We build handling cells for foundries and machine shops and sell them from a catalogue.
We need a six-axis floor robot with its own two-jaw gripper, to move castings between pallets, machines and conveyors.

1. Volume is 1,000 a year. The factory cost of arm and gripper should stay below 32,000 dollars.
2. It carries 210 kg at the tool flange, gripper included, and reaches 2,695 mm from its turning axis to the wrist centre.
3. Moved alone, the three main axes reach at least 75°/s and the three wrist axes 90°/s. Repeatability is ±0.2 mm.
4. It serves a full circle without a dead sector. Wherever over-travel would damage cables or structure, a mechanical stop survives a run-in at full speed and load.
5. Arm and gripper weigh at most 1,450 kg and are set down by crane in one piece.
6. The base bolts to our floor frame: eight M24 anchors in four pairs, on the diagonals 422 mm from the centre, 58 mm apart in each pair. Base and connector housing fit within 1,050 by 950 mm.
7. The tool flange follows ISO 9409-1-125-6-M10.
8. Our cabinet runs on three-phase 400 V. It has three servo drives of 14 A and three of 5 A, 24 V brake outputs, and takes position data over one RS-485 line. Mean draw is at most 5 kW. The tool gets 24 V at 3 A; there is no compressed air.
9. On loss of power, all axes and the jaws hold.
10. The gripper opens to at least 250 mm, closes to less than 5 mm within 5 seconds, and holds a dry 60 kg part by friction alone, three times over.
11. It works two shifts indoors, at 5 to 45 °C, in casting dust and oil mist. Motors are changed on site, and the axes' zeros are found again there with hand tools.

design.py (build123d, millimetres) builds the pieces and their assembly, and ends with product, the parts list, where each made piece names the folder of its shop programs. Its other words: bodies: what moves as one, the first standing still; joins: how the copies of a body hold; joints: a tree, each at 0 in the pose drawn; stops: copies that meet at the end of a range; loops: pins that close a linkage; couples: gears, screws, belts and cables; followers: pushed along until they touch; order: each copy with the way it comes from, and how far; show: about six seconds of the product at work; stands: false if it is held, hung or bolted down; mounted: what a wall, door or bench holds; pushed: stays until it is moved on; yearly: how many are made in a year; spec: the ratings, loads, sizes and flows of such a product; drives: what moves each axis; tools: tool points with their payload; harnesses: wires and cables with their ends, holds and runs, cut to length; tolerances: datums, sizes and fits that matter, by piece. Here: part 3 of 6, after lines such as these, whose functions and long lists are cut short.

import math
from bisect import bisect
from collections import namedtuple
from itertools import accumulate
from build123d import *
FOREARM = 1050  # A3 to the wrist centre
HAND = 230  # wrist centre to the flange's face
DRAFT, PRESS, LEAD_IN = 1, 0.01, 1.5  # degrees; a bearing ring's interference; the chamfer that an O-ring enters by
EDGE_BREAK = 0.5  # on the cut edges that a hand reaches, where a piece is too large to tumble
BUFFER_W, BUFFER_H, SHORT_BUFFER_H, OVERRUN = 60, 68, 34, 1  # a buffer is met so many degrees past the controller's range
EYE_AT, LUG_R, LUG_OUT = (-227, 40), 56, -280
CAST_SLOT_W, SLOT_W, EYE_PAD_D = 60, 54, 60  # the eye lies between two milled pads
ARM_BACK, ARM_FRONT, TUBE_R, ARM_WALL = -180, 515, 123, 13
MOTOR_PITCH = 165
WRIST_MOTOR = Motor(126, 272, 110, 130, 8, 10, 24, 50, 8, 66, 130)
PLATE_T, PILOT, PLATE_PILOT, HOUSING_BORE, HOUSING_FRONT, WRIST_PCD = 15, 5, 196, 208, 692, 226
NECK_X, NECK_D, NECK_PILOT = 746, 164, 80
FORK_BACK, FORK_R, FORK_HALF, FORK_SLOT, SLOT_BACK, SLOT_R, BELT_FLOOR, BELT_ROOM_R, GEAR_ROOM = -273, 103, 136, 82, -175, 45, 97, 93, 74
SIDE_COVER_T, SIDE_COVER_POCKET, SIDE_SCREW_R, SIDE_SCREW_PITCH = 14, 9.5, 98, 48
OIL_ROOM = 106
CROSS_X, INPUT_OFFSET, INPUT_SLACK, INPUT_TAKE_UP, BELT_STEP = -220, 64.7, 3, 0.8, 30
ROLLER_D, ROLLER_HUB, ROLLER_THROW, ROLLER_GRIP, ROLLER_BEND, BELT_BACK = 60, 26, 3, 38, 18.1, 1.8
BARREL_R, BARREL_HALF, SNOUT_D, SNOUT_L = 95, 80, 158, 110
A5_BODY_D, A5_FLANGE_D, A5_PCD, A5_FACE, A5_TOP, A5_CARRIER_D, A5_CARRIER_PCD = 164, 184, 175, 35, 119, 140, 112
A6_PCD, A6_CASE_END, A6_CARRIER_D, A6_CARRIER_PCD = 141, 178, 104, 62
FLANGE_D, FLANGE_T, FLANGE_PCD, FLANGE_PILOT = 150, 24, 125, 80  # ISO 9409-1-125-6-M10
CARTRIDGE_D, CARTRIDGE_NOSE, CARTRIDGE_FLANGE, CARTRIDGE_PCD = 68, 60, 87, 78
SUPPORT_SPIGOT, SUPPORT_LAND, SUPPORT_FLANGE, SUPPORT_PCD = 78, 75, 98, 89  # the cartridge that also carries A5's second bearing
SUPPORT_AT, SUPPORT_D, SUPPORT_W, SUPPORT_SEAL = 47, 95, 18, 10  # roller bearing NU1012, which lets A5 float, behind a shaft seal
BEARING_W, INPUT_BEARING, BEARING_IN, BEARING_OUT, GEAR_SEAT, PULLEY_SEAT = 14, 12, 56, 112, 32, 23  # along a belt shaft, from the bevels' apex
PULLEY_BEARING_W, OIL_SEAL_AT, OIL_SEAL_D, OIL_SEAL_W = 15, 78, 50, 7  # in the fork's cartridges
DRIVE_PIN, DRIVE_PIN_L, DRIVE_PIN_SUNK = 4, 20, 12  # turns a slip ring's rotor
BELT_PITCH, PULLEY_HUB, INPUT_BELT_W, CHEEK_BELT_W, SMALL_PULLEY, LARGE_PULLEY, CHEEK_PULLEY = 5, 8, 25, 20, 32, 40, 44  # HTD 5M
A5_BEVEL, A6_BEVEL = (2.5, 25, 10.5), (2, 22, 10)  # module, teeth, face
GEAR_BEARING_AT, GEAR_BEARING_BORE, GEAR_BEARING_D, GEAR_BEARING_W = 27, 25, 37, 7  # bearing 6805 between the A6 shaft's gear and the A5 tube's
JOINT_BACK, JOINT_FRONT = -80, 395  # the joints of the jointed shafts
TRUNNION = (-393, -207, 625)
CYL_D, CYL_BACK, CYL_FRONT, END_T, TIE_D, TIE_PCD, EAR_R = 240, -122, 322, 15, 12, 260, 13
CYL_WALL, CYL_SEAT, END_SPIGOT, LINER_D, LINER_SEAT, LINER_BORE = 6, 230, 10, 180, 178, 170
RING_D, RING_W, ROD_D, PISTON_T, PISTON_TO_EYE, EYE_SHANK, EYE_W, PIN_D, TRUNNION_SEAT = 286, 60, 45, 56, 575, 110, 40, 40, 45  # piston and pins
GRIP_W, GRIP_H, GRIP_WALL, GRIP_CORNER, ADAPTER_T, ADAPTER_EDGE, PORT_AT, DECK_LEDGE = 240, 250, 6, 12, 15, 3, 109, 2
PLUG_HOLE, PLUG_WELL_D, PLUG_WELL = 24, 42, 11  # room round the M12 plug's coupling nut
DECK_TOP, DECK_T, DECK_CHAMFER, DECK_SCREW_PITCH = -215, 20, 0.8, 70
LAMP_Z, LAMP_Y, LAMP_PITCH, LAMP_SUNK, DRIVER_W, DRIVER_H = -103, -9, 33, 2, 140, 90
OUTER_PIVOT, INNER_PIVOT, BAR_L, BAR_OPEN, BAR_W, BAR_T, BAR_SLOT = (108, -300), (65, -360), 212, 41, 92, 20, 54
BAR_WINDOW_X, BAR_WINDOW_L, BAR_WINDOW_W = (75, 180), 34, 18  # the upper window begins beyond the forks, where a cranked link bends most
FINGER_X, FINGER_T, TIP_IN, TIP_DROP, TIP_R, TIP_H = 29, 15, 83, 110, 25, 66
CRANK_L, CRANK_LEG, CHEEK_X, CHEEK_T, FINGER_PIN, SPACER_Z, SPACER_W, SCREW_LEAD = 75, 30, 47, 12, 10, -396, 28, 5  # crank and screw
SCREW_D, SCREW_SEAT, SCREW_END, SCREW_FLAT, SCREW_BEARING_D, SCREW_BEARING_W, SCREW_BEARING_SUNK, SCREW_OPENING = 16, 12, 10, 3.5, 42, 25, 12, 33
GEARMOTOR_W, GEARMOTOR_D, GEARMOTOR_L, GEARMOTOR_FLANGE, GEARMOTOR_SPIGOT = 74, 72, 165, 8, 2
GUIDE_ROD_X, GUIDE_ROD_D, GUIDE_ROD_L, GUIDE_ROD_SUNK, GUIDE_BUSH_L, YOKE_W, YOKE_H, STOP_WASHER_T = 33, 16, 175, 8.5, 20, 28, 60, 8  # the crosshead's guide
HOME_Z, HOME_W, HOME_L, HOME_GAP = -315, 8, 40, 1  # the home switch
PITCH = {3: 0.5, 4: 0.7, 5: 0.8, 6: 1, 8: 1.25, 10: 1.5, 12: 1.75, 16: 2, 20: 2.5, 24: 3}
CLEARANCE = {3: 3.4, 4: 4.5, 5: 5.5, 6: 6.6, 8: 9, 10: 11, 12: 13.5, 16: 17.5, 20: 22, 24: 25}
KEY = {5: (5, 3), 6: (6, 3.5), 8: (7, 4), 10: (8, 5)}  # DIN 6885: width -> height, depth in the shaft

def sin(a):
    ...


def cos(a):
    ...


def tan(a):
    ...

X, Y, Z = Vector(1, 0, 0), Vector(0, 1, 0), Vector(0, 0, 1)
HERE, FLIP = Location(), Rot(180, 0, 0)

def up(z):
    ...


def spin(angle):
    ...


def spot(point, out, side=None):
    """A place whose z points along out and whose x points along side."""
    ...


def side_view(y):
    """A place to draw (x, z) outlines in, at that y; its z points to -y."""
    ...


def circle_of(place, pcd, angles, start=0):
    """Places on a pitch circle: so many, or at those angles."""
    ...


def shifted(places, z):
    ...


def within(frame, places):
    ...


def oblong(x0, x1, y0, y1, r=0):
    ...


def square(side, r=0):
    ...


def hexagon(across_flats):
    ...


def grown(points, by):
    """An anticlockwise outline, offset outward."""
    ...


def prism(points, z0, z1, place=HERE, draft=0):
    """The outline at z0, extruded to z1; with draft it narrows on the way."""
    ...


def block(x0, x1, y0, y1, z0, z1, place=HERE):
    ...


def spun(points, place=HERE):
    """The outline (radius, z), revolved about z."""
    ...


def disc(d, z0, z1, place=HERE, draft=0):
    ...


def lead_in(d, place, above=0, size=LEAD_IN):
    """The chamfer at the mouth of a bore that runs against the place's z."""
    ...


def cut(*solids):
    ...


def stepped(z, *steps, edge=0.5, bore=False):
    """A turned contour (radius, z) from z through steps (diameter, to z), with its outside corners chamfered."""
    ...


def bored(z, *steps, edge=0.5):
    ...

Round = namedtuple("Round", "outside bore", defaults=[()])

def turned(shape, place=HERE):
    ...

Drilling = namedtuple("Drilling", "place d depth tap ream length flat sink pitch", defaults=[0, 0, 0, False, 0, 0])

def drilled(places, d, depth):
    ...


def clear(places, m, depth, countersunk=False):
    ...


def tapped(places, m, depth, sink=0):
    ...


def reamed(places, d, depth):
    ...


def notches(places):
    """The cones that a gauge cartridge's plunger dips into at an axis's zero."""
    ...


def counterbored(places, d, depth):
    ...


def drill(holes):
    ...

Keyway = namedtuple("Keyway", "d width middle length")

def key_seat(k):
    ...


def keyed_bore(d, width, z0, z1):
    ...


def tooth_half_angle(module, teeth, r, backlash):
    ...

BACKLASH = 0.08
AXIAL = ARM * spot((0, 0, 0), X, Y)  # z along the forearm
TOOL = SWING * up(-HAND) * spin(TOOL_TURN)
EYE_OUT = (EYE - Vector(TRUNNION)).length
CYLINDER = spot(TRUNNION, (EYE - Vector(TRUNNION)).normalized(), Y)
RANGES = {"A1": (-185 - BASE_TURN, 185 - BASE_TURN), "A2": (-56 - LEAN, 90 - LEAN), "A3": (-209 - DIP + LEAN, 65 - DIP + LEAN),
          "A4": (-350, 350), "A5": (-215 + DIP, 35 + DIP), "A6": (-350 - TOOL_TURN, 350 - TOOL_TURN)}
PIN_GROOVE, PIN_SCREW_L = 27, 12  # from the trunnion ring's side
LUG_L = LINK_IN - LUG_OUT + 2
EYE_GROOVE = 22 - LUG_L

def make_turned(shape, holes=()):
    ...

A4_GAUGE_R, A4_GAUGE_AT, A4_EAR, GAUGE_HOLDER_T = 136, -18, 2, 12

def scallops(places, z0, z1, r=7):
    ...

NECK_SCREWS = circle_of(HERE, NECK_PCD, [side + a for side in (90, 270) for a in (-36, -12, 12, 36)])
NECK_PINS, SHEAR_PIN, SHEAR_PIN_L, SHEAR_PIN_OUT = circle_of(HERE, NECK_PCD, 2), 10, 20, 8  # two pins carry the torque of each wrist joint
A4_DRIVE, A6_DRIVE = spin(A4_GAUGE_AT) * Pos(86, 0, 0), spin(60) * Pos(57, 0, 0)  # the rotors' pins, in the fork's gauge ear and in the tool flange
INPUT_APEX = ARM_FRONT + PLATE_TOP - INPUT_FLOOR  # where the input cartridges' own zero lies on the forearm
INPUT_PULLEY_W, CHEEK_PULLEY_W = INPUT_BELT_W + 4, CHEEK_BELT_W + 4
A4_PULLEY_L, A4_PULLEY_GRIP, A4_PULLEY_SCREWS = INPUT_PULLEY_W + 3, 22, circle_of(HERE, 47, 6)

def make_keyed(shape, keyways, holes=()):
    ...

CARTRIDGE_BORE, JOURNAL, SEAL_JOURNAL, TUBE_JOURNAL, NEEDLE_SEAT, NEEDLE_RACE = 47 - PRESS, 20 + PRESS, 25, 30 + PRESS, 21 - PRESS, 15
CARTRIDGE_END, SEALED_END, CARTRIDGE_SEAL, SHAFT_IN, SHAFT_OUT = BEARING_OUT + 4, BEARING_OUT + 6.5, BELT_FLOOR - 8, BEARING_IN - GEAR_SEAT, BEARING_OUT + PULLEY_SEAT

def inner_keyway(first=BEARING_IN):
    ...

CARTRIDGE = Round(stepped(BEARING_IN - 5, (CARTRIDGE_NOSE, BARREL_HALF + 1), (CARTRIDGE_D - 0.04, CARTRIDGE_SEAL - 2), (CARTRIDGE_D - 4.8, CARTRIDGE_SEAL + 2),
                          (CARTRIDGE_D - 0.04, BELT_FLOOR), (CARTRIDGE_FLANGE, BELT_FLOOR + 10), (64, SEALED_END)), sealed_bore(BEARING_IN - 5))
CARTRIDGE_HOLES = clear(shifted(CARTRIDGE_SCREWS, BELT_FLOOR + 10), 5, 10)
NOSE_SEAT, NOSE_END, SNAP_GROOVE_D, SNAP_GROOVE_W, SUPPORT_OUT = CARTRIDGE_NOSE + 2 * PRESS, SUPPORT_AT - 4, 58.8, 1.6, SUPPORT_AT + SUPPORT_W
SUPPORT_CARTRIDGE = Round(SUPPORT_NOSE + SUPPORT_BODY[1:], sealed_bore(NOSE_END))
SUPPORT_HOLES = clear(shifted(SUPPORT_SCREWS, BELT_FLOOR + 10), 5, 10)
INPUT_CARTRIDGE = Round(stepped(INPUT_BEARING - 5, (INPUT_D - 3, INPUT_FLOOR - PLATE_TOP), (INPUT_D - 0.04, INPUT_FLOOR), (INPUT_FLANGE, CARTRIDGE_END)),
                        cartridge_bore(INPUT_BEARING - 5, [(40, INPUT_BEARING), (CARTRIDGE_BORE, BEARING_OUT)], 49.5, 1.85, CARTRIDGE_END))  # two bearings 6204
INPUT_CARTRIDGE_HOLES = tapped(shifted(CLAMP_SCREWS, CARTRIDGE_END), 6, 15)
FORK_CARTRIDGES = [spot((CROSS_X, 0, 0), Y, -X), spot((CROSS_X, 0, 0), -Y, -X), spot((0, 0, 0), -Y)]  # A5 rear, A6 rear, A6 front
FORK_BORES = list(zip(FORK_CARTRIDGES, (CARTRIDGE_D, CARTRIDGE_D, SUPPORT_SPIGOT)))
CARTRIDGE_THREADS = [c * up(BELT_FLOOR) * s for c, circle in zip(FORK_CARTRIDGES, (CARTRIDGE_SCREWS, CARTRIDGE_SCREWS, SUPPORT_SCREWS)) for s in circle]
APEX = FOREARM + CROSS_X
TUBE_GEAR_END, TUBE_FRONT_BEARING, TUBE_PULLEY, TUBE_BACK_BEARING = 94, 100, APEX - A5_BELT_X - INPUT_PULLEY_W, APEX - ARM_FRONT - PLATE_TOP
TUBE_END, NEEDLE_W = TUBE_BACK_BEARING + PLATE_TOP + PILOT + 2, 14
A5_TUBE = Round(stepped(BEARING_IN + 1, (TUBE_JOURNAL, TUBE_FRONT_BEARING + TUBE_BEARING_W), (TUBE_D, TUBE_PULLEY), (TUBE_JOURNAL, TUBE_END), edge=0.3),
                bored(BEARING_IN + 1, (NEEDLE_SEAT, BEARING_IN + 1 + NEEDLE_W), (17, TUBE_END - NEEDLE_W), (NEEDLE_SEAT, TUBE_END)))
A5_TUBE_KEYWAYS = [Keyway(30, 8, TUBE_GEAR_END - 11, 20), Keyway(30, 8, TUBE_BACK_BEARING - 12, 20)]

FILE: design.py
A6_SHAFT = Round(stepped(SHAFT_IN, (NEEDLE_RACE, TUBE_END + 1 + GEAR_SEAT)))  # 15 h5, for needle bearings HK1514
A6_SHAFT_KEYWAYS = [inner_keyway(), inner_keyway(TUBE_END + 1 + GEAR_SEAT)]
BELLOWS_L = 20
FOREARM_SHAFT_AT = TUBE_END + 1 + GEAR_SEAT + BELLOWS_L
FOREARM_SHAFT_L = APEX - ARM_BACK - WRIST_MOTOR.shaft_l - BELLOWS_L - FOREARM_SHAFT_AT
FOREARM_KEYWAYS = [Keyway(20, 6, z, 20) for z in (14, FOREARM_SHAFT_L - 14)]
BELT_SHAFTS = {"A4 input shaft": (INPUT_BEARING, BELT_STEP, BEARING_W), "A5 input shaft": (INPUT_BEARING, 0, BEARING_W),
               "Cross shaft": (BEARING_IN, 0, PULLEY_BEARING_W)}  # first bearing, pulley's overhang, width of the second bearing


def outer_keyway(longer=0):
    return Keyway(18, 6, BEARING_OUT + PULLEY_SEAT / 2 + longer, 20)


def shaft_end_thread(longer=0):
    return tapped([up(SHAFT_OUT + longer)], 6, 16)


def belt_shaft(first, longer, second_w):
    return Round(stepped(first - GEAR_SEAT, (14.99, first + 0.5), (JOURNAL, first + BEARING_W), (SEAL_JOURNAL, BEARING_OUT - second_w),
                         (JOURNAL, BEARING_OUT - 0.5 + longer), (17.99, SHAFT_OUT + longer)))


def make_belt_shaft(first, longer, second_w):
    return make_keyed(belt_shaft(first, longer, second_w), [inner_keyway(first), outer_keyway(longer)], shaft_end_thread(longer))


def make_cartridge():
    return make_turned(CARTRIDGE, CARTRIDGE_HOLES)


def make_support_cartridge():
    return make_turned(SUPPORT_CARTRIDGE, SUPPORT_HOLES)


def make_input_cartridge():
    return make_turned(INPUT_CARTRIDGE, INPUT_CARTRIDGE_HOLES)


def make_a5_tube():
    return make_keyed(A5_TUBE, A5_TUBE_KEYWAYS)


def make_a6_shaft():
    return make_keyed(A6_SHAFT, A6_SHAFT_KEYWAYS)


def make_forearm_shaft():
    return make_keyed(Round(stepped(0, (20, FOREARM_SHAFT_L), edge=0)), FOREARM_KEYWAYS)


PULLEY_SPACER = Round(stepped(0, (27, BELT_STEP), edge=0.3), bored(0, (20.2, BELT_STEP), edge=0.3))


def make_pulley_spacer():
    return make_turned(PULLEY_SPACER)


def set_screw_thread(m, hub_d, bore, z):
    return [Drilling(spot((hub_d / 2, 0, z), X), m - PITCH[m], (hub_d - bore) / 2 - 0.5, tap=m, length=(hub_d - bore) / 2 - 1)]


def on_key(keyway, length):
    """The place of a set screw whose tip bears on the key."""
    return key_seat(keyway) * up(KEY[keyway.width][0] + length)


# Stock mitre gears, finished to order: teeth, bore, key, hub diameter, end of the hub, set screw, and a bearing's shoulder on the hub or its seat in the face.
# The A6 shaft's gear runs in the face of the A5 tube's, in a ball bearing that takes its thrust and its side force close behind the teeth.
Mitre = namedtuple("Mitre", "teeth bore key hub end thread shoulder seat", defaults=[0, 0])
LARGE_SCREW_AT, TUBE_SCREW_AT = 4, -6  # from the key's middle
SMALL_MITRE = Mitre(A6_BEVEL, 15, 5, GEAR_BEARING_BORE + PRESS, BEARING_IN, set_screw_thread(4, GEAR_BEARING_BORE, 15, inner_keyway().middle), shoulder=28)
LARGE_MITRE = Mitre(A5_BEVEL, 15, 5, 28, BEARING_IN, set_screw_thread(4, 28, 15, inner_keyway().middle + LARGE_SCREW_AT))
TUBE_MITRE = Mitre(A5_BEVEL, 30, 8, 46, TUBE_GEAR_END, set_screw_thread(4, 46, 30, A5_TUBE_KEYWAYS[0].middle + TUBE_SCREW_AT), seat=GEAR_BEARING_D - PRESS)


def make_mitre_gear(gear):
    """The apex is the origin, the hub lies toward +z, and one tooth points along +x."""
    module, teeth, face = gear.teeth
    cone = module * teeth / 2 / sin(45)
    small = 1 - face / cone

    def on_cone(height, size):
        return ((cone + height) * sin(45) * size, (cone - height) * sin(45) * size)
    flank = [(cone + h * module, tooth_half_angle(module, teeth / cos(45), cone + h * module, 1.5 * BACKLASH)) for h in (-1.5, -0.6, 0, 0.5, 1)]
    tooth = [(r * math.cos(a) - cone, side * r * math.sin(a)) for side in (-1, 1) for r, a in flank[::-side]]
    ends = [Wire.make_polygon([(on_cone(h, size)[0], y * size, on_cone(h, size)[1]) for h, y in tooth]) for size in (0.995, small)]
    toe, heel, back = on_cone(-1.25 * module, small - 0.01), on_cone(-1.25 * module, 1), on_cone(-2.2 * module, 1)
    with BuildPart() as p:
        add(spun([(0, toe[1] + 1), (toe[0] - 1, toe[1] + 1), toe, heel, back, (gear.hub / 2, back[1]), (gear.hub / 2, gear.end - 1), (gear.hub / 2 - 1, gear.end),
                  (0, gear.end)], spin(180 / teeth)))
        with PolarLocations(0, teeth):
            add(Solid.make_loft(ends, ruled=True))
        if gear.shoulder:
            add(disc(gear.shoulder, back[1], GEAR_BEARING_AT))
        if gear.seat:
            cut(disc(gear.seat, 0, GEAR_BEARING_AT + GEAR_BEARING_W), disc(gear.seat - 3, 0, GEAR_BEARING_AT + GEAR_BEARING_W + 1))
        cut(keyed_bore(gear.bore, gear.key, 0, gear.end))
        drill(gear.thread)
    return p.part


def pulley_radius(teeth):
    return teeth * BELT_PITCH / (2 * math.pi) - 0.57

def toothed_rim(teeth, z0, z1):
    r = pulley_radius(teeth)
    tooth = ((r - 2.1, -0.3), (r, -0.17), (r, 0.17), (r - 2.1, 0.3))
    return prism([(q * cos((k + f) * 360 / teeth), q * sin((k + f) * 360 / teeth)) for k in range(teeth) for q, f in tooth], z0, z1)


def make_pulley(teeth, width):
    top, flange = PULLEY_HUB + width, 2 * pulley_radius(teeth) + 5
    with BuildPart() as p:
        add([disc(28, 0, PULLEY_HUB), disc(flange, PULLEY_HUB, PULLEY_HUB + 1), toothed_rim(teeth, PULLEY_HUB + 1, top - 1), disc(flange, top - 1, top)])
        cut(keyed_bore(18, 6, 0, top), disc(26, PULLEY_SEAT + 0.5, top))
    return p.part


def make_a4_pulley():
    mouths = [s * FLIP for s in A4_PULLEY_SCREWS]
    with BuildPart() as p:
        add([toothed_rim(LARGE_PULLEY, 0, INPUT_PULLEY_W), turned(Round(stepped(INPUT_PULLEY_W - 1, (57, A4_PULLEY_L), (37.97, A4_PULLEY_L + 3))))])
        cut(disc(34, 0, 60))
        drill(counterbored(mouths, 7.5, A4_PULLEY_L - A4_PULLEY_GRIP) + clear(mouths, 4, A4_PULLEY_L))
    return p.part


A5_PULLEY_L = TUBE_BACK_BEARING - TUBE_PULLEY
A5_PULLEY_THREAD = set_screw_thread(4, 44, 30, A5_TUBE_KEYWAYS[1].middle - TUBE_PULLEY)


def make_a5_pulley():
    with BuildPart() as p:
        add([toothed_rim(LARGE_PULLEY, 0, INPUT_PULLEY_W), turned(Round(stepped(INPUT_PULLEY_W - 1, (44, A5_PULLEY_L - 2), (33.8, A5_PULLEY_L))))])
        cut(keyed_bore(30, 8, 0, 60))
        drill(A5_PULLEY_THREAD)
    return p.part


def make_belt(first, second, centres):
    """It lies on a pulley at the origin and on one along +x."""
    r0, r1 = pulley_radius(first), pulley_radius(second)
    a = math.degrees(math.acos((r0 - r1) / centres))

    def loop(more):
        near, far = ([Vector(x + (r + more) * cos(t), (r + more) * sin(t), 2) for t in (a, mid, -a)] for x, r, mid in ((0, r0, 180), (centres, r1, 0)))
        return Wire([Edge.make_three_point_arc(*near), Edge.make_line(near[2], far[2]), Edge.make_three_point_arc(*far[::-1]), Edge.make_line(far[0], near[0])])
    with BuildPart() as p:
        extrude(Face(loop(BELT_BACK), [loop(0)]), INPUT_BELT_W, dir=Z)
    return p.part


# A roller on the back of a cheek belt bends one span in; turning its eccentric hub sets the tension.
ROLLER_AT = Vector(-CROSS_X / 2, (pulley_radius(CHEEK_PULLEY) + BELT_BACK + ROLLER_D / 2 + CROSS_X / 2 * sin(ROLLER_BEND)) / cos(ROLLER_BEND))
ROLLER_FOOT = BELT_FLOOR - BEARING_OUT - PULLEY_HUB
ROLLER_SCREW = Pos(ROLLER_THROW, 0, ROLLER_FOOT)


def make_cheek_belt():
    def loop(more):
        r, bend = pulley_radius(CHEEK_PULLEY) + more, ROLLER_BEND
        wraps = ((Vector(), r, (90 - bend, 180, 270)), (X * -CROSS_X, r, (270, 0, 90 + bend)),
                 (ROLLER_AT, ROLLER_D / 2 + BELT_BACK - more, (270 + bend, 270, 270 - bend)))
        arcs = [[centre + Vector(radius * cos(a), radius * sin(a), 2) for a in angles] for centre, radius, angles in wraps]
        return Wire([edge for arc, following in zip(arcs, arcs[1:] + arcs[:1]) for edge in (Edge.make_three_point_arc(*arc), Edge.make_line(arc[2], following[0]))])
    with BuildPart() as p:
        extrude(Face(loop(BELT_BACK), [loop(0)]), CHEEK_BELT_W, dir=Z)
    return p.part


def make_tension_roller_hub():
    with BuildPart() as p:
        add([prism(hexagon(27), ROLLER_FOOT, -2), turned(Round(stepped(-2, (ROLLER_HUB, 4), (ROLLER_HUB + 6, CHEEK_PULLEY_W - 4), (ROLLER_HUB, CHEEK_PULLEY_W), edge=0)))])
        cut(disc(8.4, 0, 50, ROLLER_SCREW), disc(14, ROLLER_GRIP, 50, ROLLER_SCREW))
    return p.part


def make_tension_roller():
    return make_turned(Round(stepped(0, (ROLLER_D, CHEEK_PULLEY_W)),
                             bored(0, (ROLLER_HUB + 0.06, 3.95), (ROLLER_HUB + 6.06, CHEEK_PULLEY_W - 3.95), (ROLLER_HUB + 0.06, CHEEK_PULLEY_W), edge=0)))


# Bellows couplings of the A6 shaft: diameter, then bore, key, depth and set screw at each end
FRONT_COUPLING = (42, (15, 5, GEAR_SEAT, GEAR_SEAT / 2), (20, 6, 28, GEAR_SEAT + BELLOWS_L + 14))
BACK_COUPLING = (42, (20, 6, 28, 14), (24, 8, 41, None))


def coupling_threads(coupling):
    return [t for bore, _, _, z in coupling[1:] if z for t in set_screw_thread(4, coupling[0], bore, z)]


def make_coupling(coupling):
    d, first, second = coupling
    length = first[2] + BELLOWS_L + second[2]
    folds = [(d - 8 * (k % 2), first[2] + BELLOWS_L * k / 5) for k in range(6)]
    with BuildPart() as p:
        add(turned(Round(stepped(0, *folds, (d, length)), bored(0, (first[0], first[2]), (d - 9, length - second[2]), (second[0], length), edge=1.5))))
        cut(keyed_bore(*first[:2], 0, first[2]), keyed_bore(*second[:2], length - second[2], length))
        drill(coupling_threads(coupling))
    return p.part


JOINT_RISE = MOTOR_PITCH - INPUT_OFFSET
JOINT_ANGLE, JOINT_SPAN = math.degrees(math.atan2(JOINT_RISE, JOINT_FRONT - JOINT_BACK)), math.hypot(JOINT_RISE, JOINT_FRONT - JOINT_BACK)
BACK_CUPS = [AXIAL * Pos(0, s * MOTOR_PITCH, JOINT_BACK) for s in (1, -1)]
FRONT_CUPS = [AXIAL * Pos(0, s * INPUT_OFFSET, JOINT_FRONT) for s in (1, -1)]
JOINTED = [cup * Rot(s * JOINT_ANGLE, 0, 0) for cup, s in zip(BACK_CUPS, (1, -1))]
MOTOR_END = JOINT_BACK - ARM_BACK - WRIST_MOTOR.shaft_l  # from the rear joint's centre
WRIST_CUP_L = INPUT_APEX + INPUT_BEARING - JOINT_FRONT
SPRING_D, SPRING_WIRE, SPRING_L = 22, 2, 18
BACKUP_RING = Round(stepped(0, (23.5, 3), edge=0.3), bored(0, (10, 3), edge=0))
TRIPOD_D, TRIPOD_BALL, TRIPOD_ROLLER, TRIPOD_NECK = 42, 22, 8, 32


def make_tripod_cup(bore, key, floor, length):
    """The joint's centre is the origin, and the hub lies toward +z."""
    depth = TRIPOD_BALL / 2 + 0.02
    with BuildPart() as p:
        Sphere(TRIPOD_D / 2)
        add(disc(2 * TRIPOD_D, -9, 0), mode=Mode.INTERSECT)
        add(turned(Round([(TRIPOD_D / 2, 0)] + stepped(0, (TRIPOD_D, length - 6), (max(bore + 8, 27), length))[2:])))
        cut(keyed_bore(bore, key, floor, length), disc(TRIPOD_BALL + 0.06, -10, depth), lead_in(bore, up(length)))
        with PolarLocations(0, 3):
            cut(block(0, 17.5, -TRIPOD_ROLLER / 2 - 0.17, TRIPOD_ROLLER / 2 + 0.17, -10, depth))
    return p.part


def make_joint_boot():
    with BuildPart() as p:
        Sphere(TRIPOD_D / 2 + 2)
        add(disc(2 * TRIPOD_D, 4, TRIPOD_NECK), mode=Mode.INTERSECT)
        add(disc(19, 15, TRIPOD_NECK - 1))
        Sphere(TRIPOD_D / 2 + 0.1, mode=Mode.SUBTRACT)
        cut(disc(14, 0, TRIPOD_NECK))
    return p.part


def make_jointed_shaft():
    with BuildPart() as p:
        add(turned(Round(stepped(0, (14, TRIPOD_NECK), (24, JOINT_SPAN - TRIPOD_NECK), (14, JOINT_SPAN), edge=2))))
        for centre in (HERE, up(JOINT_SPAN)):
            with Locations(centre * spin(60)):
                Sphere(TRIPOD_BALL / 2)
            add([disc(TRIPOD_ROLLER, 6, 16, centre * spin(a) * spot((0, 0, 0), X)) for a in (0, 120, 240)])
    return p.part


# ================================================================ Wrist: fork, swinging housing and flange

NECK = spot((NECK_X - FOREARM, 0, 0), X)
NECK_GRIP, NECK_SUNK = 110, 24
A5_CASE = spot((0, 0, 0), Y)  # on the fork; z is the fork's y
A5_SCREWS = circle_of(up(BELT_FLOOR), A5_PCD, 24, 7.5)
A5_CARRIER = spot((0, 0, 0), Y, -Z)  # on the swinging housing
A5_PIN_ANGLES = (96, 264)
A5_CARRIER_SCREWS = circle_of(up(A5_FACE), A5_CARRIER_PCD, [a for a in range(48, 336, 24) if a not in A5_PIN_ANGLES])
A5_PINS = circle_of(up(A5_FACE), A5_CARRIER_PCD, A5_PIN_ANGLES)
FORK_PLUG = spot((CROSS_X, 0, -FORK_R - 2), -Z)  # drain, and with A4 turned over the filler
A4_GAUGE = NECK * spin(A4_GAUGE_AT) * Pos(A4_GAUGE_R, 0, A4_EAR) * FLIP
A5_GAUGE = spot((-70, -BARREL_HALF, 48), -Y)  # under the near side cover
# A wedge of polyurethane in the fork's slot, which the snout meets one degree past either end of A5's range
WRIST_BUFFER_AT, WRIST_BUFFER_W, WRIST_BUFFER_H, WRIST_BUFFER_GRIP = spot((SLOT_BACK, 0, 0), X), 70, 148, 14
WRIST_BUFFER_SCREWS = [Pos(0, s * 44, 0) for s in (1, -1)]
FORK_SIDES = [spot((0, s * FORK_HALF, 0), Y * s) for s in (1, -1)]
FORK_SIDE = [(FORK_BACK, -FORK_R, 16), (FORK_R, -FORK_R, FORK_R), (FORK_R, FORK_R, FORK_R), (FORK_BACK, FORK_R, 16)]
BELT_ROOM = [(FORK_BACK + 8, -BELT_ROOM_R, 30), (BELT_ROOM_R, -BELT_ROOM_R, BELT_ROOM_R), (BELT_ROOM_R, BELT_ROOM_R, BELT_ROOM_R), (FORK_BACK + 8, BELT_ROOM_R, 30)]
FORK_POCKETS = [oblong(CROSS_X - 34, CROSS_X + 30, *sorted((s * 50, s * 88)), 16) for s in (1, -1)]  # keep the walls even
SIDE_SCREWS = [Pos(x, s * SIDE_SCREW_R, 0) for x in range(-5 * SIDE_SCREW_PITCH, 0, SIDE_SCREW_PITCH) for s in (1, -1)] + circle_of(HERE, 2 * SIDE_SCREW_R, range(-90, 91, 30))
FORK_HOLES = (tapped([side * s for side in FORK_SIDES for s in SIDE_SCREWS], 4, 10) + tapped(within(A5_CASE, A5_SCREWS), 6, BELT_FLOOR - FORK_SLOT + 2)
              + tapped(CARTRIDGE_THREADS, 5, 11.5)
              + tapped([c * up(BEARING_OUT + PULLEY_HUB) * spin(180) * Pos(ROLLER_AT) * ROLLER_SCREW for c in FORK_CARTRIDGES[:2]], 8, BELT_FLOOR - FORK_SLOT + 3)
              + counterbored(within(NECK, shifted(NECK_SCREWS, NECK_GRIP + NECK_SUNK)), 18, NECK_SUNK) + clear(within(NECK, shifted(NECK_SCREWS, NECK_GRIP)), 10, 50)
              + clear([NECK * s * FLIP for s in NECK_SCREWS], 10, NECK_GRIP - 50) + reamed([NECK * s * FLIP for s in NECK_PINS], SHEAR_PIN, SHEAR_PIN_OUT + 1)
              + tapped(within(WRIST_BUFFER_AT, WRIST_BUFFER_SCREWS), 6, 13) + tapped([A5_GAUGE * up(BELT_FLOOR - BARREL_HALF)], 12, BELT_FLOOR - FORK_SLOT + 4)
              + [Drilling(FORK_PLUG, 8.5, FORK_R + 4 - OIL_ROOM / 2, tap=10, length=16)] + notches([A4_GAUGE])
              + reamed([NECK * A4_DRIVE * up(A4_EAR) * FLIP], DRIVE_PIN, DRIVE_PIN_SUNK))
COVER_CLIPS = [Pos(x, -13, SIDE_COVER_T) * spin(90) for x in (-215, -120)]
COVER_CLIP_THREADS = tapped(COVER_CLIPS, 4, 7)
SIDE_SCREW_WELL = 7.5
SIDE_COVER_HOLES = counterbored(shifted(SIDE_SCREWS, SIDE_COVER_T), SIDE_SCREW_WELL, SIDE_COVER_T - 5) + clear(shifted(SIDE_SCREWS, 5), 4, 5)


def fork_casting(stock=0):
    lean = FORK_HALF * tan(DRAFT)
    with BuildPart() as p:
        add([prism(grown(FORK_SIDE, lean), 0, s * (FORK_HALF + stock), side_view(0), draft=DRAFT) for s in (1, -1)])
        neck_l = FOREARM + FORK_BACK - NECK_X
        add(spun([(0, -stock), (NECK_D / 2, -stock), (NECK_D / 2, neck_l - 4, 8), (NECK_D / 2 + 10, neck_l), (NECK_D / 2 + 10, neck_l + 20), (0, neck_l + 20)], NECK))
        add(prism(oblong(NECK_D / 2 - 8, A4_GAUGE_R + 12, -12, 12, 11), A4_EAR, A4_EAR + 10, NECK * spin(A4_GAUGE_AT)))
        cut(prism(oblong(SLOT_BACK, 150, -FORK_SLOT, FORK_SLOT, SLOT_R), -110, 110))
        cut(*(prism(BELT_ROOM, BELT_FLOOR + 3 - FORK_HALF, 5, side, draft=-1.5) for side in FORK_SIDES))
        cut(disc(GEAR_ROOM - 2, -9, APEX - NECK_X + 20, NECK), disc(GEAR_ROOM, -50, 50, FORK_CARTRIDGES[0]), disc(CARTRIDGE_D - 6, -100, 100, FORK_CARTRIDGES[0]))
        cut(spun([(0, 16), (OIL_ROOM / 2, 16, 12), (OIL_ROOM / 2, APEX - NECK_X + 18, 12), (0, APEX - NECK_X + 18)], NECK),
            *(prism(pocket, BELT_FLOOR + 4 - FORK_HALF, 54 - FORK_HALF, side, draft=2) for side in FORK_SIDES for pocket in FORK_POCKETS))
        cut(disc(A5_BODY_D - 6, 0, 100, A5_CASE), disc(SUPPORT_SPIGOT - 6, 0, 100, FORK_CARTRIDGES[2]))
    return p.part


def make_wrist_fork():
    with BuildPart() as p:
        add(fork_casting())
        cut(disc(NECK_PILOT, 0, PILOT + 1, NECK), disc(A5_BODY_D, 0, 100, A5_CASE), *(disc(d, 45, 100, c) for c, d in FORK_BORES))
        cut(*(prism(BELT_ROOM, BELT_FLOOR - FORK_HALF, BELT_FLOOR + 3 - FORK_HALF, side) for side in FORK_SIDES))
        cut(*(disc(CLEARANCE[10], 0, NECK_GRIP + 1, NECK * s) for s in NECK_SCREWS))
        cut(*(lead_in(d, c * up(BELT_FLOOR)) for c, d in FORK_BORES))
        drill([h for h in FORK_HOLES if h.d != CLEARANCE[10]])
    return p.part


def wedge_height(y):
    slope = 180 - (RANGES["A5"][1] - RANGES["A5"][0]) / 2 - OVERRUN
    return -SLOT_BACK - (SNOUT_D / 2 + abs(y) * cos(slope)) / sin(slope)


WRIST_BUFFER = [(s * WRIST_BUFFER_H / 2, 0) for s in (-1, 1)] + [(y, wedge_height(y)) for y in (WRIST_BUFFER_H / 2, 10, -10, -WRIST_BUFFER_H / 2)]
WRIST_BUFFER_HOLES = (drilled(shifted(WRIST_BUFFER_SCREWS, wedge_height(30)), 16, wedge_height(30) - WRIST_BUFFER_GRIP)
                      + clear(shifted(WRIST_BUFFER_SCREWS, WRIST_BUFFER_GRIP), 6, WRIST_BUFFER_GRIP, countersunk=True))


def make_wrist_buffer():
    with BuildPart() as p:
        add(prism(WRIST_BUFFER, -WRIST_BUFFER_W / 2, WRIST_BUFFER_W / 2, spot((0, 0, 0), X)))
        drill(WRIST_BUFFER_HOLES)
    return p.part


SIDE_COVER_EDGE, WELL_BREAK = 6, 0.3


def make_side_cover(clips=False):
    with BuildPart() as p:
        add(prism(FORK_SIDE, 0, SIDE_COVER_T))
        fillet(p.faces().sort_by(Axis.Z)[-1].edges(), SIDE_COVER_EDGE)
        chamfer(p.faces().sort_by(Axis.Z)[0].edges(), EDGE_BREAK)
        cut(prism(BELT_ROOM, 0, SIDE_COVER_POCKET))
        drill(SIDE_COVER_HOLES)
        upper = p.edges().filter_by_position(Axis.Z, SIDE_COVER_T - SIDE_COVER_EDGE / 2, SIDE_COVER_T + 1)
        chamfer([edge for edge in upper for well in shifted(SIDE_SCREWS, SIDE_COVER_T) if (edge.center() - well.position).length < SIDE_SCREW_WELL
                 and edge.length < math.pi * SIDE_SCREW_WELL], WELL_BREAK)
        drill(COVER_CLIP_THREADS * clips)
    return p.part


def make_a5_case():
    return make_turned(Round(stepped(A5_FACE + 6, (A5_BODY_D - 0.06, BELT_FLOOR), (A5_FLANGE_D, BELT_FLOOR + 12), (A5_BODY_D, A5_TOP)),
                             bored(A5_FACE + 6, (A5_CARRIER_D + 0.1, 51.95), (A5_CARRIER_D + 10.1, 106.05), (A5_CARRIER_D + 0.1, A5_TOP))),
                       clear(shifted(A5_SCREWS, 12), 6, 12))


def make_a5_carrier():
    heads = shifted(A5_CARRIER_SCREWS, A5_TOP - A5_FACE)
    return make_turned(Round(stepped(A5_FACE, (A5_CARRIER_D - 0.04, 52), (A5_CARRIER_D + 10, 106), (A5_CARRIER_D, A5_TOP)),
                             bored(A5_FACE, (0, 49.95), (46.1, 100.05), (36.06, BEARING_OUT - 1), (40, A5_TOP))),
                       counterbored(heads, 17, 11) + clear(heads, 10, A5_TOP - A5_FACE) + reamed([pin * FLIP for pin in A5_PINS], SHEAR_PIN, SHEAR_PIN_L - SHEAR_PIN_OUT))


def make_a5_input():
    return make_keyed(Round(stepped(50, (46, 100), (36, BEARING_OUT), (18, SHAFT_OUT))), [outer_keyway()], shaft_end_thread())


SNOUT = spot((0, 0, 0), -Z, Y)  # on the swinging housing; z toward the flange
SUPPORT = spot((0, 0, 0), -Y)
A6_SCREWS = circle_of(up(SNOUT_L), A6_PCD, 12, 15)
A6_GRIP = 34
A6_RING_SCREWS, A6_RING_LEAD = circle_of(HERE, 135, 3, 60), 79
# A6's gauge looks at the tool flange's rim, from a plate on a flat of the reducer's case, opposite the tool cable
A6_FLAT, A6_HOLDER_FROM, A6_HOLDER_T, A6_HOLDER_GRIP, A6_NOTCH_AT = SNOUT_D / 2 - 2, 143, 15, 12, 14  # the notch lies so far behind the flange's face
A6_HOLDER_AT = spot((-A6_FLAT, 0, 0), -X, Z)  # on the snout; x toward the flange
A6_GAUGE = spot((-FLANGE_D / 2, 0, HAND - A6_NOTCH_AT), -X)
A6_HOLDER = oblong(A6_HOLDER_FROM, HAND - 3, -12, 12, 6)
A6_HOLDER_SCREWS = [Pos(x, 0, 0) for x in (151, 163)]
A6_HOLDER_HOLES = (counterbored(shifted(A6_HOLDER_SCREWS, A6_HOLDER_T), 10, A6_HOLDER_T - A6_HOLDER_GRIP) + clear(shifted(A6_HOLDER_SCREWS, A6_HOLDER_GRIP), 5, A6_HOLDER_GRIP)
                   + tapped([Pos(HAND - A6_NOTCH_AT, 0, A6_HOLDER_T)], 12, A6_HOLDER_T + 4))
A6_CASE_THREADS = tapped(shifted(A6_RING_SCREWS, A6_CASE_END), 3, 8) + tapped(within(A6_HOLDER_AT, A6_HOLDER_SCREWS), 5, 9)
FLANGE_SCREWS = circle_of(HERE, A6_CARRIER_PCD, [side + a for side in (0, 180) for a in (-54, -18, 18, 54)])
A6_CARRIER_THREADS = tapped(shifted(FLANGE_SCREWS, HAND - FLANGE_T), 10, 20)
FLANGE_PINS = circle_of(HERE, A6_CARRIER_PCD, 2, 90)
SUPPORT_GROOVE_D, SUPPORT_GROOVE_W = 97.6, 2.7  # snap ring SB 95
SWING_PLUG = spot((-BARREL_R - 1, -26, 0), -X)  # filler, and with the wrist turned the drain
SWING_HOLES = (tapped(within(A5_CARRIER, A5_CARRIER_SCREWS), 10, 21) + tapped(within(SNOUT, A6_SCREWS), 8, 19) + notches([A5_GAUGE])
               + reamed(within(A5_CARRIER, A5_PINS), SHEAR_PIN, SHEAR_PIN_OUT + 1) + [Drilling(SWING_PLUG, 8.5, BARREL_R - 27, tap=10, length=16)])


def swing_casting(stock=0):
    with BuildPart() as p:
        add(spun([(0, -BARREL_HALF - stock), (BARREL_R - stock * tan(DRAFT), -BARREL_HALF - stock), (BARREL_R + BARREL_HALF * tan(DRAFT), 0),
                  (BARREL_R - stock * tan(DRAFT), BARREL_HALF + stock), (0, BARREL_HALF + stock)], spot((0, 0, 0), Y, Z)))
        add(disc(SNOUT_D, 0, SNOUT_L + stock, SNOUT))
        cut(disc(A5_BODY_D + 4, A5_FACE + 7, BARREL_HALF + 5, A5_CARRIER, draft=-2))
        cut(turned(Round(stepped(-12, (58, 40), (SUPPORT_D - 9, BARREL_HALF + 5), edge=0)), SUPPORT), disc(54, 0, SNOUT_L + 5, SNOUT))
    return p.part


def make_swinging_housing():
    with BuildPart() as p:
        add(swing_casting())
        cut(disc(A5_BODY_D + 2, A5_FACE + 4, A5_FACE + 8, A5_CARRIER), disc(A5_CARRIER_D, A5_FACE, A5_FACE + 5, A5_CARRIER))
        cut(disc(SUPPORT_D - PRESS, SUPPORT_AT, BARREL_HALF, SUPPORT), disc(100, SNOUT_L - 6, SNOUT_L, SNOUT))  # the A6 reducer's spigot
        cut(disc(SUPPORT_GROOVE_D, SUPPORT_OUT, SUPPORT_OUT + SUPPORT_GROOVE_W, SUPPORT), lead_in(SUPPORT_D - PRESS, SUPPORT * up(BARREL_HALF)))
        drill(SWING_HOLES)
    return p.part


def make_a6_case():
    with BuildPart() as p:
        add(turned(Round(stepped(SNOUT_L - 5, (99.96, SNOUT_L), (SNOUT_D, A6_CASE_END), edge=1),
                         bored(SNOUT_L - 5, (30, 114.95), (122.1, 165.05), (A6_CARRIER_D + 0.1, A6_CASE_END)))))
        cut(*scallops(A6_SCREWS, A6_GRIP, A6_CASE_END))
        cut(block(-SNOUT_D / 2 - 1, -A6_FLAT, -20, 20, A6_HOLDER_FROM - 1, A6_CASE_END + 1))  # the gauge holder's seat
        drill(clear(shifted(A6_SCREWS, A6_GRIP), 8, A6_GRIP) + A6_CASE_THREADS + drilled([spot((SNOUT_D / 2, 0, A6_CASE_END - 6), X)], 3, 0.5))  # A6's zero mark
    return p.part


def make_a6_gauge_holder():
    return make_plate(A6_HOLDER, A6_HOLDER_T, A6_HOLDER_HOLES)


def make_a6_carrier():
    face = HAND - FLANGE_T
    return make_turned(Round(stepped(115, (122, 165), (A6_CARRIER_D, face), (39.96, face + 4)), bored(115, (24.06, 124.95), (32.1, 165.05), (0, face + 4))),
                       A6_CARRIER_THREADS + reamed(shifted(FLANGE_PINS, face), SHEAR_PIN, SHEAR_PIN_L - SHEAR_PIN_OUT))


def make_a6_input():
    return make_keyed(Round(stepped(SHAFT_IN, (15, BEARING_IN), (24, 125), (32, 165))), [inner_keyway()])


TOOL_FLANGE = Round(stepped(-FLANGE_T, (FLANGE_D, 0), edge=1.5), bored(-FLANGE_T, (40, 8 - FLANGE_T), (FLANGE_PILOT, 0)))
TOOL_SCREWS = circle_of(HERE, FLANGE_PCD, 6, 30)
TOOL_DOWEL, TOOL_LEAD, TOOL_SOCKET = Pos(FLANGE_PCD / 2, 0, 0), Pos(-58.5, 0, 0), 12
FLANGE_HOLES = (tapped(TOOL_SCREWS, 10, 15) + reamed([TOOL_DOWEL], 10, 12) + drilled([TOOL_LEAD], TOOL_SOCKET + 5, FLANGE_T + 1)
                + clear(shifted(FLANGE_SCREWS, 8 - FLANGE_T), 10, 8) + reamed(shifted(FLANGE_PINS, 8 - FLANGE_T), SHEAR_PIN, 9)
                + reamed([A6_DRIVE * up(-FLANGE_T) * FLIP], DRIVE_PIN, DRIVE_PIN_SUNK) + notches([spot((0, FLANGE_D / 2, -A6_NOTCH_AT), Y)])
                + drilled([spot((0, -FLANGE_D / 2, 6 - FLANGE_T), -Y)], 3, 0.5))  # the last is A6's zero mark


def make_tool_flange():
    return make_turned(TOOL_FLANGE, FLANGE_HOLES)


# ================================================================ Counterbalance: nitrogen on the rod's side pulls the link arm back

# The piston runs in a hard-chromed liner, whose ports open into the 6.5 litres between liner and barrel; behind the piston is filtered air.
# The cylinder lies nearly level, so piston and gland each have two U-cups with a ring of grease shut in between them, which wets both lips all round.
# Filled to 10 bar with the link upright, it has 20 bar (25 in a quick move) with the link level, and then gives A2 8,000 N m. A gauge shows the charge.
TIE_RODS = circle_of(HERE, TIE_PCD, 4, 45)
TIE_OUT, TIE_THREAD = 15, 22
TIE_L = CYL_FRONT - CYL_BACK + 2 * (END_T + TIE_OUT)
END_EARS = square(TIE_PCD * cos(45) + 2 * EAR_R, EAR_R)
END_D, END_IN, GLAND_D = CYL_D + 6, END_T + END_SPIGOT, 76
END_REGISTER = stepped(END_T - 1, (CYL_SEAT - 0.1, END_T + 3), (CYL_SEAT - 4.8, END_T + 7), (CYL_SEAT - 0.1, END_IN))
REAR_END = Round(END_REGISTER, bored(0, (0, END_T), (LINER_SEAT, END_IN), edge=LEAD_IN))
FRONT_END = Round(END_REGISTER, bored(0, (GLAND_D, END_IN - 3), (LINER_SEAT, END_IN), edge=1))
GAS_PORTS = circle_of(FLIP, 132, (32, -32))
BREATHER_M, BREATHER_PITCH, BREATHER_THREAD, BREATHER_BORE, BREATHER_D, BREATHER_H = 22, 1.5, 12, 16, 42, 22
END_PLATES = [CYLINDER * up(CYL_BACK - END_T), CYLINDER * up(CYL_FRONT + END_T) * FLIP]
BARREL = Round(stepped(CYL_BACK, (CYL_D, CYL_FRONT)), bored(CYL_BACK, (CYL_SEAT, CYL_BACK + 12), (CYL_D - 2 * CYL_WALL, CYL_FRONT - 12), (CYL_SEAT, CYL_FRONT), edge=1))
LINER_FRONT = CYL_FRONT - END_SPIGOT + 2.7
LINER = Round(stepped(CYL_BACK, (LINER_SEAT - 0.1, CYL_BACK + 3), (LINER_SEAT - 4.8, CYL_BACK + 7), (LINER_SEAT - 0.1, CYL_BACK + 12), (LINER_D, LINER_FRONT - 4),
                      (LINER_SEAT - 0.1, LINER_FRONT)), bored(CYL_BACK, (LINER_BORE, LINER_FRONT), edge=LEAD_IN))
LINER_PORTS = drilled([spin(a) * spot((LINER_D / 2, 0, LINER_FRONT - 14), X) for a in (60, 90, 120)], 15, 10)
TRUNNION_RING = Round(stepped(-RING_W / 2, (RING_D, RING_W / 2), edge=2), bored(-RING_W / 2, (CYL_D + 0.2, RING_W / 2)))
RING_SIDES = [spot((s * RING_D / 2, 0, 0), X * s) for s in (-1, 1)]  # outer, inner
RING_HOLES, BUSH_D = clear(shifted(TIE_RODS, RING_W / 2), TIE_D, RING_W), PIN_D + 4
GLAND_OUT, GLAND_SEAL, GLAND_BORE = 22, 16, ROD_D + 0.1  # pressing the gland in closes its bore by 0.08
ROD_SEAL_D, ROD_SEAL_W, WIPER_W, WIPER_AT, ROD_SEALS, ROD_GREASE = ROD_D + 8, 6.3, 4, -19, (-9, 9), 0  # grooves to ISO 5597
GLAND = Round(stepped(-GLAND_OUT, (GLAND_D - 2, 0), (GLAND_D + 0.09, GLAND_SEAL - 2), (GLAND_D - 4.8, GLAND_SEAL + 2),
                      (GLAND_D + 0.09, END_IN - 3), (GLAND_D + 8, END_IN + 1)),
              bored(-GLAND_OUT, (GLAND_BORE, WIPER_AT), (ROD_SEAL_D, WIPER_AT + WIPER_W),
                    *(step for z in sorted((*ROD_SEALS, ROD_GREASE)) for step in ((GLAND_BORE, z), (ROD_SEAL_D, z + ROD_SEAL_W))), (GLAND_BORE, END_IN + 1), edge=0))
GUIDES, GUIDE_W, GUIDE_T, SPIGOT_SEAL, PISTON_WEB = (-54.5, -11.5), 9.7, 1.5, -7, 30
PISTON_SEALS, PISTON_GREASE, PISTON_SEAL_D, PISTON_SEAL_W = (-42.5, -21.5), -32, LINER_BORE - 10, 8
PISTON_GROOVES = sorted([(z, 10, LINER_BORE - 2 * GUIDE_T - 0.06) for z in GUIDES] + [(z, PISTON_SEAL_W, PISTON_SEAL_D) for z in (*PISTON_SEALS, PISTON_GREASE)])
PISTON = Round(stepped(-PISTON_T, *(step for z, width, d in PISTON_GROOVES for step in ((LINER_BORE - 0.4, z), (d, z + width))), (LINER_BORE - 0.4, 0), edge=0.3),
               bored(-PISTON_T, (40, -PISTON_WEB), (22, -15), (35, 0), edge=1))
ROD_L = PISTON_TO_EYE - EYE_SHANK
PISTON_ROD = Round(stepped(-14, (34.96, SPIGOT_SEAL - 2), (30.2, SPIGOT_SEAL + 2), (34.96, 0), (ROD_D - 0.08, ROD_L), edge=1))
ROD_HOLES = tapped([up(-14) * FLIP], 20, 34) + tapped([up(ROD_L)], 24, 42)
ROD_AT = CYLINDER * up(EYE_OUT - PISTON_TO_EYE)
# Each pin is a slip fit, kept by a set screw in its groove. Its grease nipple's thread also takes the puller.
EYE_PIN_HEAD = 8
EYE_PIN = Round(stepped(2 - LUG_L, (PIN_D - 0.03, EYE_GROOVE - 5.5), (PIN_D - 5, EYE_GROOVE + 5.5), (PIN_D - 0.03, 1), (50, EYE_PIN_HEAD), edge=1))
EYE_GREASE = LUG_OUT - TRUNNION[1]  # the middle of the eye
EYE_PIN_HOLES = [Drilling(up(EYE_PIN_HEAD), 8.5, EYE_PIN_HEAD - EYE_GREASE + 3, tap=10, length=16)] + drilled([spot((PIN_D / 2, 0, EYE_GREASE), X)], 4, PIN_D / 2)
EYE_SPACER = Round(stepped(0, (54, (SLOT_W - EYE_W) / 2 - 0.3)), bored(0, (PIN_D + 0.2, (SLOT_W - EYE_W) / 2 - 0.3)))
TRUNNION_END = 50  # z from the ring's side outward
TRUNNION_PIN = Round(stepped(-20, (PIN_D - 0.05, 1.1), (TRUNNION_SEAT - 0.03, PIN_GROOVE - 5.5), (PIN_D, PIN_GROOVE + 5.5), (TRUNNION_SEAT - 0.03, TRUNNION_END - 6),
                             (38, TRUNNION_END), edge=1))
TRUNNION_PIN_HOLES = [Drilling(up(TRUNNION_END), 8.5, 44, tap=10, length=16)] + drilled([up(-20) * FLIP], 5, 28)


def make_trunnion_pin():
    return make_turned(TRUNNION_PIN, TRUNNION_PIN_HOLES)


def make_pressure_gauge():
    with BuildPart() as p:
        add([disc(10, -12, 0), prism(hexagon(14), 0, 6), turned(Round(stepped(6, (40, 24), edge=2)))])
    return p.part


def make_breather():
    with BuildPart() as p:
        add([disc(BREATHER_M, -BREATHER_THREAD, 0), prism(hexagon(27), 0, 8), turned(Round(stepped(8, (BREATHER_D, BREATHER_H), edge=2)))])
        cut(disc(BREATHER_BORE, -BREATHER_THREAD, 8))
    return p.part


def end_holes(shape):
    """The rear plate has the breather, the front one the valve and the gauge."""
    vent = Drilling(GAS_PORTS[0], BREATHER_M - BREATHER_PITCH, END_IN + 1, tap=BREATHER_M, length=END_T + 3 * BREATHER_PITCH, pitch=BREATHER_PITCH)
    return clear(shifted(TIE_RODS, END_T), TIE_D, END_T) + (tapped(GAS_PORTS, 10, END_IN + 1) if shape is FRONT_END else [vent])


def make_barrel():
    return make_turned(BARREL)


def make_liner():
    return make_turned(LINER, LINER_PORTS)


def make_end_plate(shape):
    with BuildPart() as p:
        add([disc(END_D, 0, END_T), prism(END_EARS, 0, END_T), turned(Round(END_REGISTER))])
        cut(turned(Round([point for point in shape.bore if point[0]])))
        drill(end_holes(shape))
    return p.part


def make_trunnion_ring():
    with BuildPart() as p:
        add(turned(TRUNNION_RING, spin(90)))
        cut(*(disc(BUSH_D, -27, 1, side) for side in RING_SIDES))
        drill(RING_HOLES)
    return p.part


def make_rod_gland():
    return make_turned(GLAND)


def make_piston():
    return make_turned(PISTON)


def make_piston_rod():
    return make_turned(PISTON_ROD, ROD_HOLES)


def make_tie_rod():
    return make_turned(Round(stepped(0, (TIE_D, TIE_L))))


def make_eye_pin():
    return make_turned(EYE_PIN, EYE_PIN_HOLES)


def make_eye_spacer():
    return make_turned(EYE_SPACER)


def make_rod_eye():
    across = spot((0, 0, 0), X)
    with BuildPart() as p:
        add(turned(Round(stepped(-EYE_W / 2, (88, EYE_W / 2), edge=3)), across))
        add(spun([(0, -EYE_SHANK - 36), (12, -EYE_SHANK - 36), (12, -EYE_SHANK), (ROD_D / 2, -EYE_SHANK), (ROD_D / 2, -62), (18, -34), (0, -34)]))
        cut(disc(PIN_D + 0.03, -EYE_W, EYE_W, across))
    return p.part


# ================================================================ Gripper

# The jaws close from 278 to 3 mm and press with 1,560 N each or more: rubber tips then hold 220 kg at rest, or 70 kg three times over. The robot's payload is rated at its flange.
GRIP_SIDES = [spin(90 * k) * spot((GRIP_W / 2, 0, 0), X) for k in range(4)]  # x along the side, y up
PORTS = [Pos(x * PORT_AT, y * PORT_AT, 0) for x in (1, -1) for y in (1, -1)]
GRIP_OUTSIDE = square(GRIP_W, GRIP_CORNER)

GRIP_INSIDE = [(x * cos(a) - y * sin(a), x * sin(a) + y * cos(a), 6) for a in (0, 90, 180, 270) for x, y in ((GRIP_W / 2 - GRIP_WALL, 86), (86, GRIP_W / 2 - GRIP_WALL))]
DECK_SCREWS = [side * Pos(k * DECK_SCREW_PITCH, DECK_TOP - DECK_T / 2, 0) for side in GRIP_SIDES for k in (-1, 0, 1)]
LAMP_PANEL = GRIP_SIDES[2] * Pos(-LAMP_Y, LAMP_Z, 0)
LAMPS = [Pos((k - 1.5) * LAMP_PITCH, 0, -LAMP_SUNK) for k in range(4)]
LAMP_RECESS = oblong(-78, 78, -26, 26, 8)
LOAD_PLATE, LOAD_PLATE_AT = oblong(-60, 60, -22, 22, 4), GRIP_SIDES[2] * Pos(0, -180, 0)  # under the lamps
DRIVER_SCREWS = [Pos(x * (DRIVER_W / 2 - 5), y * (DRIVER_H / 2 - 5), 0) for x in (-1, 1) for y in (-1, 1)]
GRIP_HOLES = (tapped(shifted(PORTS, -ADAPTER_T), 6, 18) + clear(DECK_SCREWS, 6, GRIP_WALL) + drilled(within(LAMP_PANEL * up(LAMP_SUNK), LAMPS), 12, GRIP_WALL + 1)
              + drilled(within(LAMP_PANEL, DRIVER_SCREWS), 4.2, GRIP_WALL + 1))
ADAPTER_PILOT = Round(stepped(-1, (FLANGE_PILOT - 0.06, 4)))  # ISO 9409-1-125-6-M10
ADAPTER_HOLES = clear(TOOL_SCREWS, 10, ADAPTER_T) + clear(PORTS, 6, ADAPTER_T, countersunk=True) + reamed([TOOL_DOWEL], 10, 9)
ADAPTER_HOLES += drilled([TOOL_LEAD], PLUG_HOLE, ADAPTER_T + 0.5)
DECK_SEAT = grown(GRIP_INSIDE, DECK_LEDGE)
DECK = grown(DECK_SEAT, -0.1)
DECK_UNDER = DECK_TOP - DECK_T
# The screw's thrust bearing stands in the deck and centres a spacer, in which the motor's spigot shuts it in.
SCREW_BEARING_TOP = SCREW_BEARING_W - SCREW_BEARING_SUNK
MOTOR_SPACER, MOTOR_SPACER_T, GEARMOTOR_SCREWS = square(GEARMOTOR_W, 6), SCREW_BEARING_TOP + GEARMOTOR_SPIGOT, circle_of(HERE, 84, 4, 45)
MOTOR_SPACER_HOLES = clear(within(FLIP, GEARMOTOR_SCREWS), 5, MOTOR_SPACER_T)
GEARMOTOR_AT, GEARMOTOR_LEAD = TOOL * up(DECK_TOP + MOTOR_SPACER_T), Pos(-GEARMOTOR_D / 2 - 3, 0, 105)
CHEEK_SCREW_Y = (-90, 0, 90)
CHEEK_SCREWS = [Pos(s * (CHEEK_X + CHEEK_T / 2), y, DECK_TOP) for s in (1, -1) for y in CHEEK_SCREW_Y]
# The crosshead runs on two rods, which take the moment of unequal jaw forces off the screw. They stand in the cheek spacer, and the motor's spacer shuts them in.
GUIDE_RODS = [Pos(s * GUIDE_ROD_X, 0, 0) for s in (1, -1)]
# The home switch sees the crosshead's yoke everywhere but in the last 3 mm before open; just past open the yoke meets two stop washers.
HOME_Y = YOKE_W / 2 + HOME_GAP + HOME_W / 2
HOME_SEAT, HOME_SCREWS, HOME_LEAD = spot((HOME_Y, HOME_Z, 0), -Z, Y), [Pos(x, 0, 0) for x in (14, 34)], Pos(HOME_W / 2 - CHEEK_X, -HOME_Y, 0)
DECK_HOLES = (tapped(shifted(GEARMOTOR_SCREWS, DECK_TOP), 5, 14) + clear(CHEEK_SCREWS, 6, DECK_T) + reamed(shifted(GUIDE_RODS, DECK_TOP), GUIDE_ROD_D, DECK_T + 1)
              + drilled([HOME_LEAD * up(DECK_TOP)], 5, DECK_T + 1) + tapped(shifted(DECK_SCREWS, DECK_LEDGE - GRIP_WALL - 0.1), 6, 14))
JAWS = [TOOL * spin(a) * spot((0, 0, 0), X) for a in (0, 180)]  # x outward, y up, z along the pins
CHEEK_HALF = [(30, SPACER_Z - SPACER_W / 2, 12), (40, INNER_PIVOT[1] - 28, 12), (OUTER_PIVOT[0] + 13, INNER_PIVOT[1] - 28, 12), (OUTER_PIVOT[0] + 13, -GRIP_H - 24, 12),
              (OUTER_PIVOT[0] + 4, -GRIP_H - 6, 12), (OUTER_PIVOT[0] + 4, DECK_UNDER)]
GRIP_CHEEK = CHEEK_HALF + [(-x, *rest) for x, *rest in CHEEK_HALF[::-1]]
CHEEK_PIVOTS = [Pos(s * x, y, 0) for s in (1, -1) for x, y in (OUTER_PIVOT, INNER_PIVOT)]
CHEEK_HOLES = (reamed(shifted(CHEEK_PIVOTS, CHEEK_T), FINGER_PIN + 2, CHEEK_T + 1) + clear([Pos(0, SPACER_Z, CHEEK_T)], 6, CHEEK_T)
               + tapped([spot((y, DECK_UNDER, CHEEK_T / 2), Y) for y in CHEEK_SCREW_Y], 6, 18) + tapped(within(HOME_SEAT, HOME_SCREWS), 3, 7.5))
SPACER_TOP = SPACER_Z + SPACER_W / 2
ROD_SEATS = [spot((0, SPACER_W / 2, rod.position.X), Y) for rod in GUIDE_RODS]
SPACER_THREADS = tapped([up(CHEEK_X), up(-CHEEK_X) * FLIP], 6, 16)
BARS = [jaw * Pos(*pivot) * spin(BAR_OPEN - 90) for jaw in JAWS for pivot in (OUTER_PIVOT, INNER_PIVOT)]
BAR_OUTLINE = oblong(-BAR_T / 2, BAR_L + BAR_T / 2, -BAR_T / 2, BAR_T / 2, BAR_T / 2)
BAR_WINDOWS = [oblong(x - BAR_WINDOW_L / 2, x + BAR_WINDOW_L / 2, -BAR_WINDOW_W / 2, BAR_WINDOW_W / 2, BAR_WINDOW_W / 2) for x in BAR_WINDOW_X]
BAR_HOLES = reamed([Pos(x, 0, BAR_W / 2) for x in (0, CRANK_LEG, BAR_L)], FINGER_PIN, BAR_W + 1)
KNUCKLES = [jaw * Pos(OUTER_PIVOT[0] + BAR_L * sin(BAR_OPEN), OUTER_PIVOT[1] - BAR_L * cos(BAR_OPEN)) for jaw in JAWS]
SECOND_KNUCKLE = (INNER_PIVOT[0] - OUTER_PIVOT[0], INNER_PIVOT[1] - OUTER_PIVOT[1])
TANG, TANG_L = 11, 52
FINGER = [(-3, 21, 14), (-TIP_IN - TANG, -TIP_DROP + 6, 12), (-TIP_IN - TANG, -TIP_DROP - TANG_L, 4), (-TIP_IN + TANG, -TIP_DROP - TANG_L, 4),
          (-TIP_IN + TANG, -TIP_DROP + 2, 4),
          (SECOND_KNUCKLE[0] + 9, SECOND_KNUCKLE[1] - 16, 20), (22, 3, 14)]
FINGER_HOLES = reamed([Pos(0, 0, FINGER_T), Pos(*SECOND_KNUCKLE, FINGER_T)], FINGER_PIN + 2, FINGER_T + 1)
CRANK_PIN = spin(270 - BAR_OPEN / 2) * Pos(CRANK_L, 0, 0)
CRANK = grown([(0, 0, 0), (CRANK_PIN.position.X, CRANK_PIN.position.Y, 0), (CRANK_LEG, 0, 0)], 11)
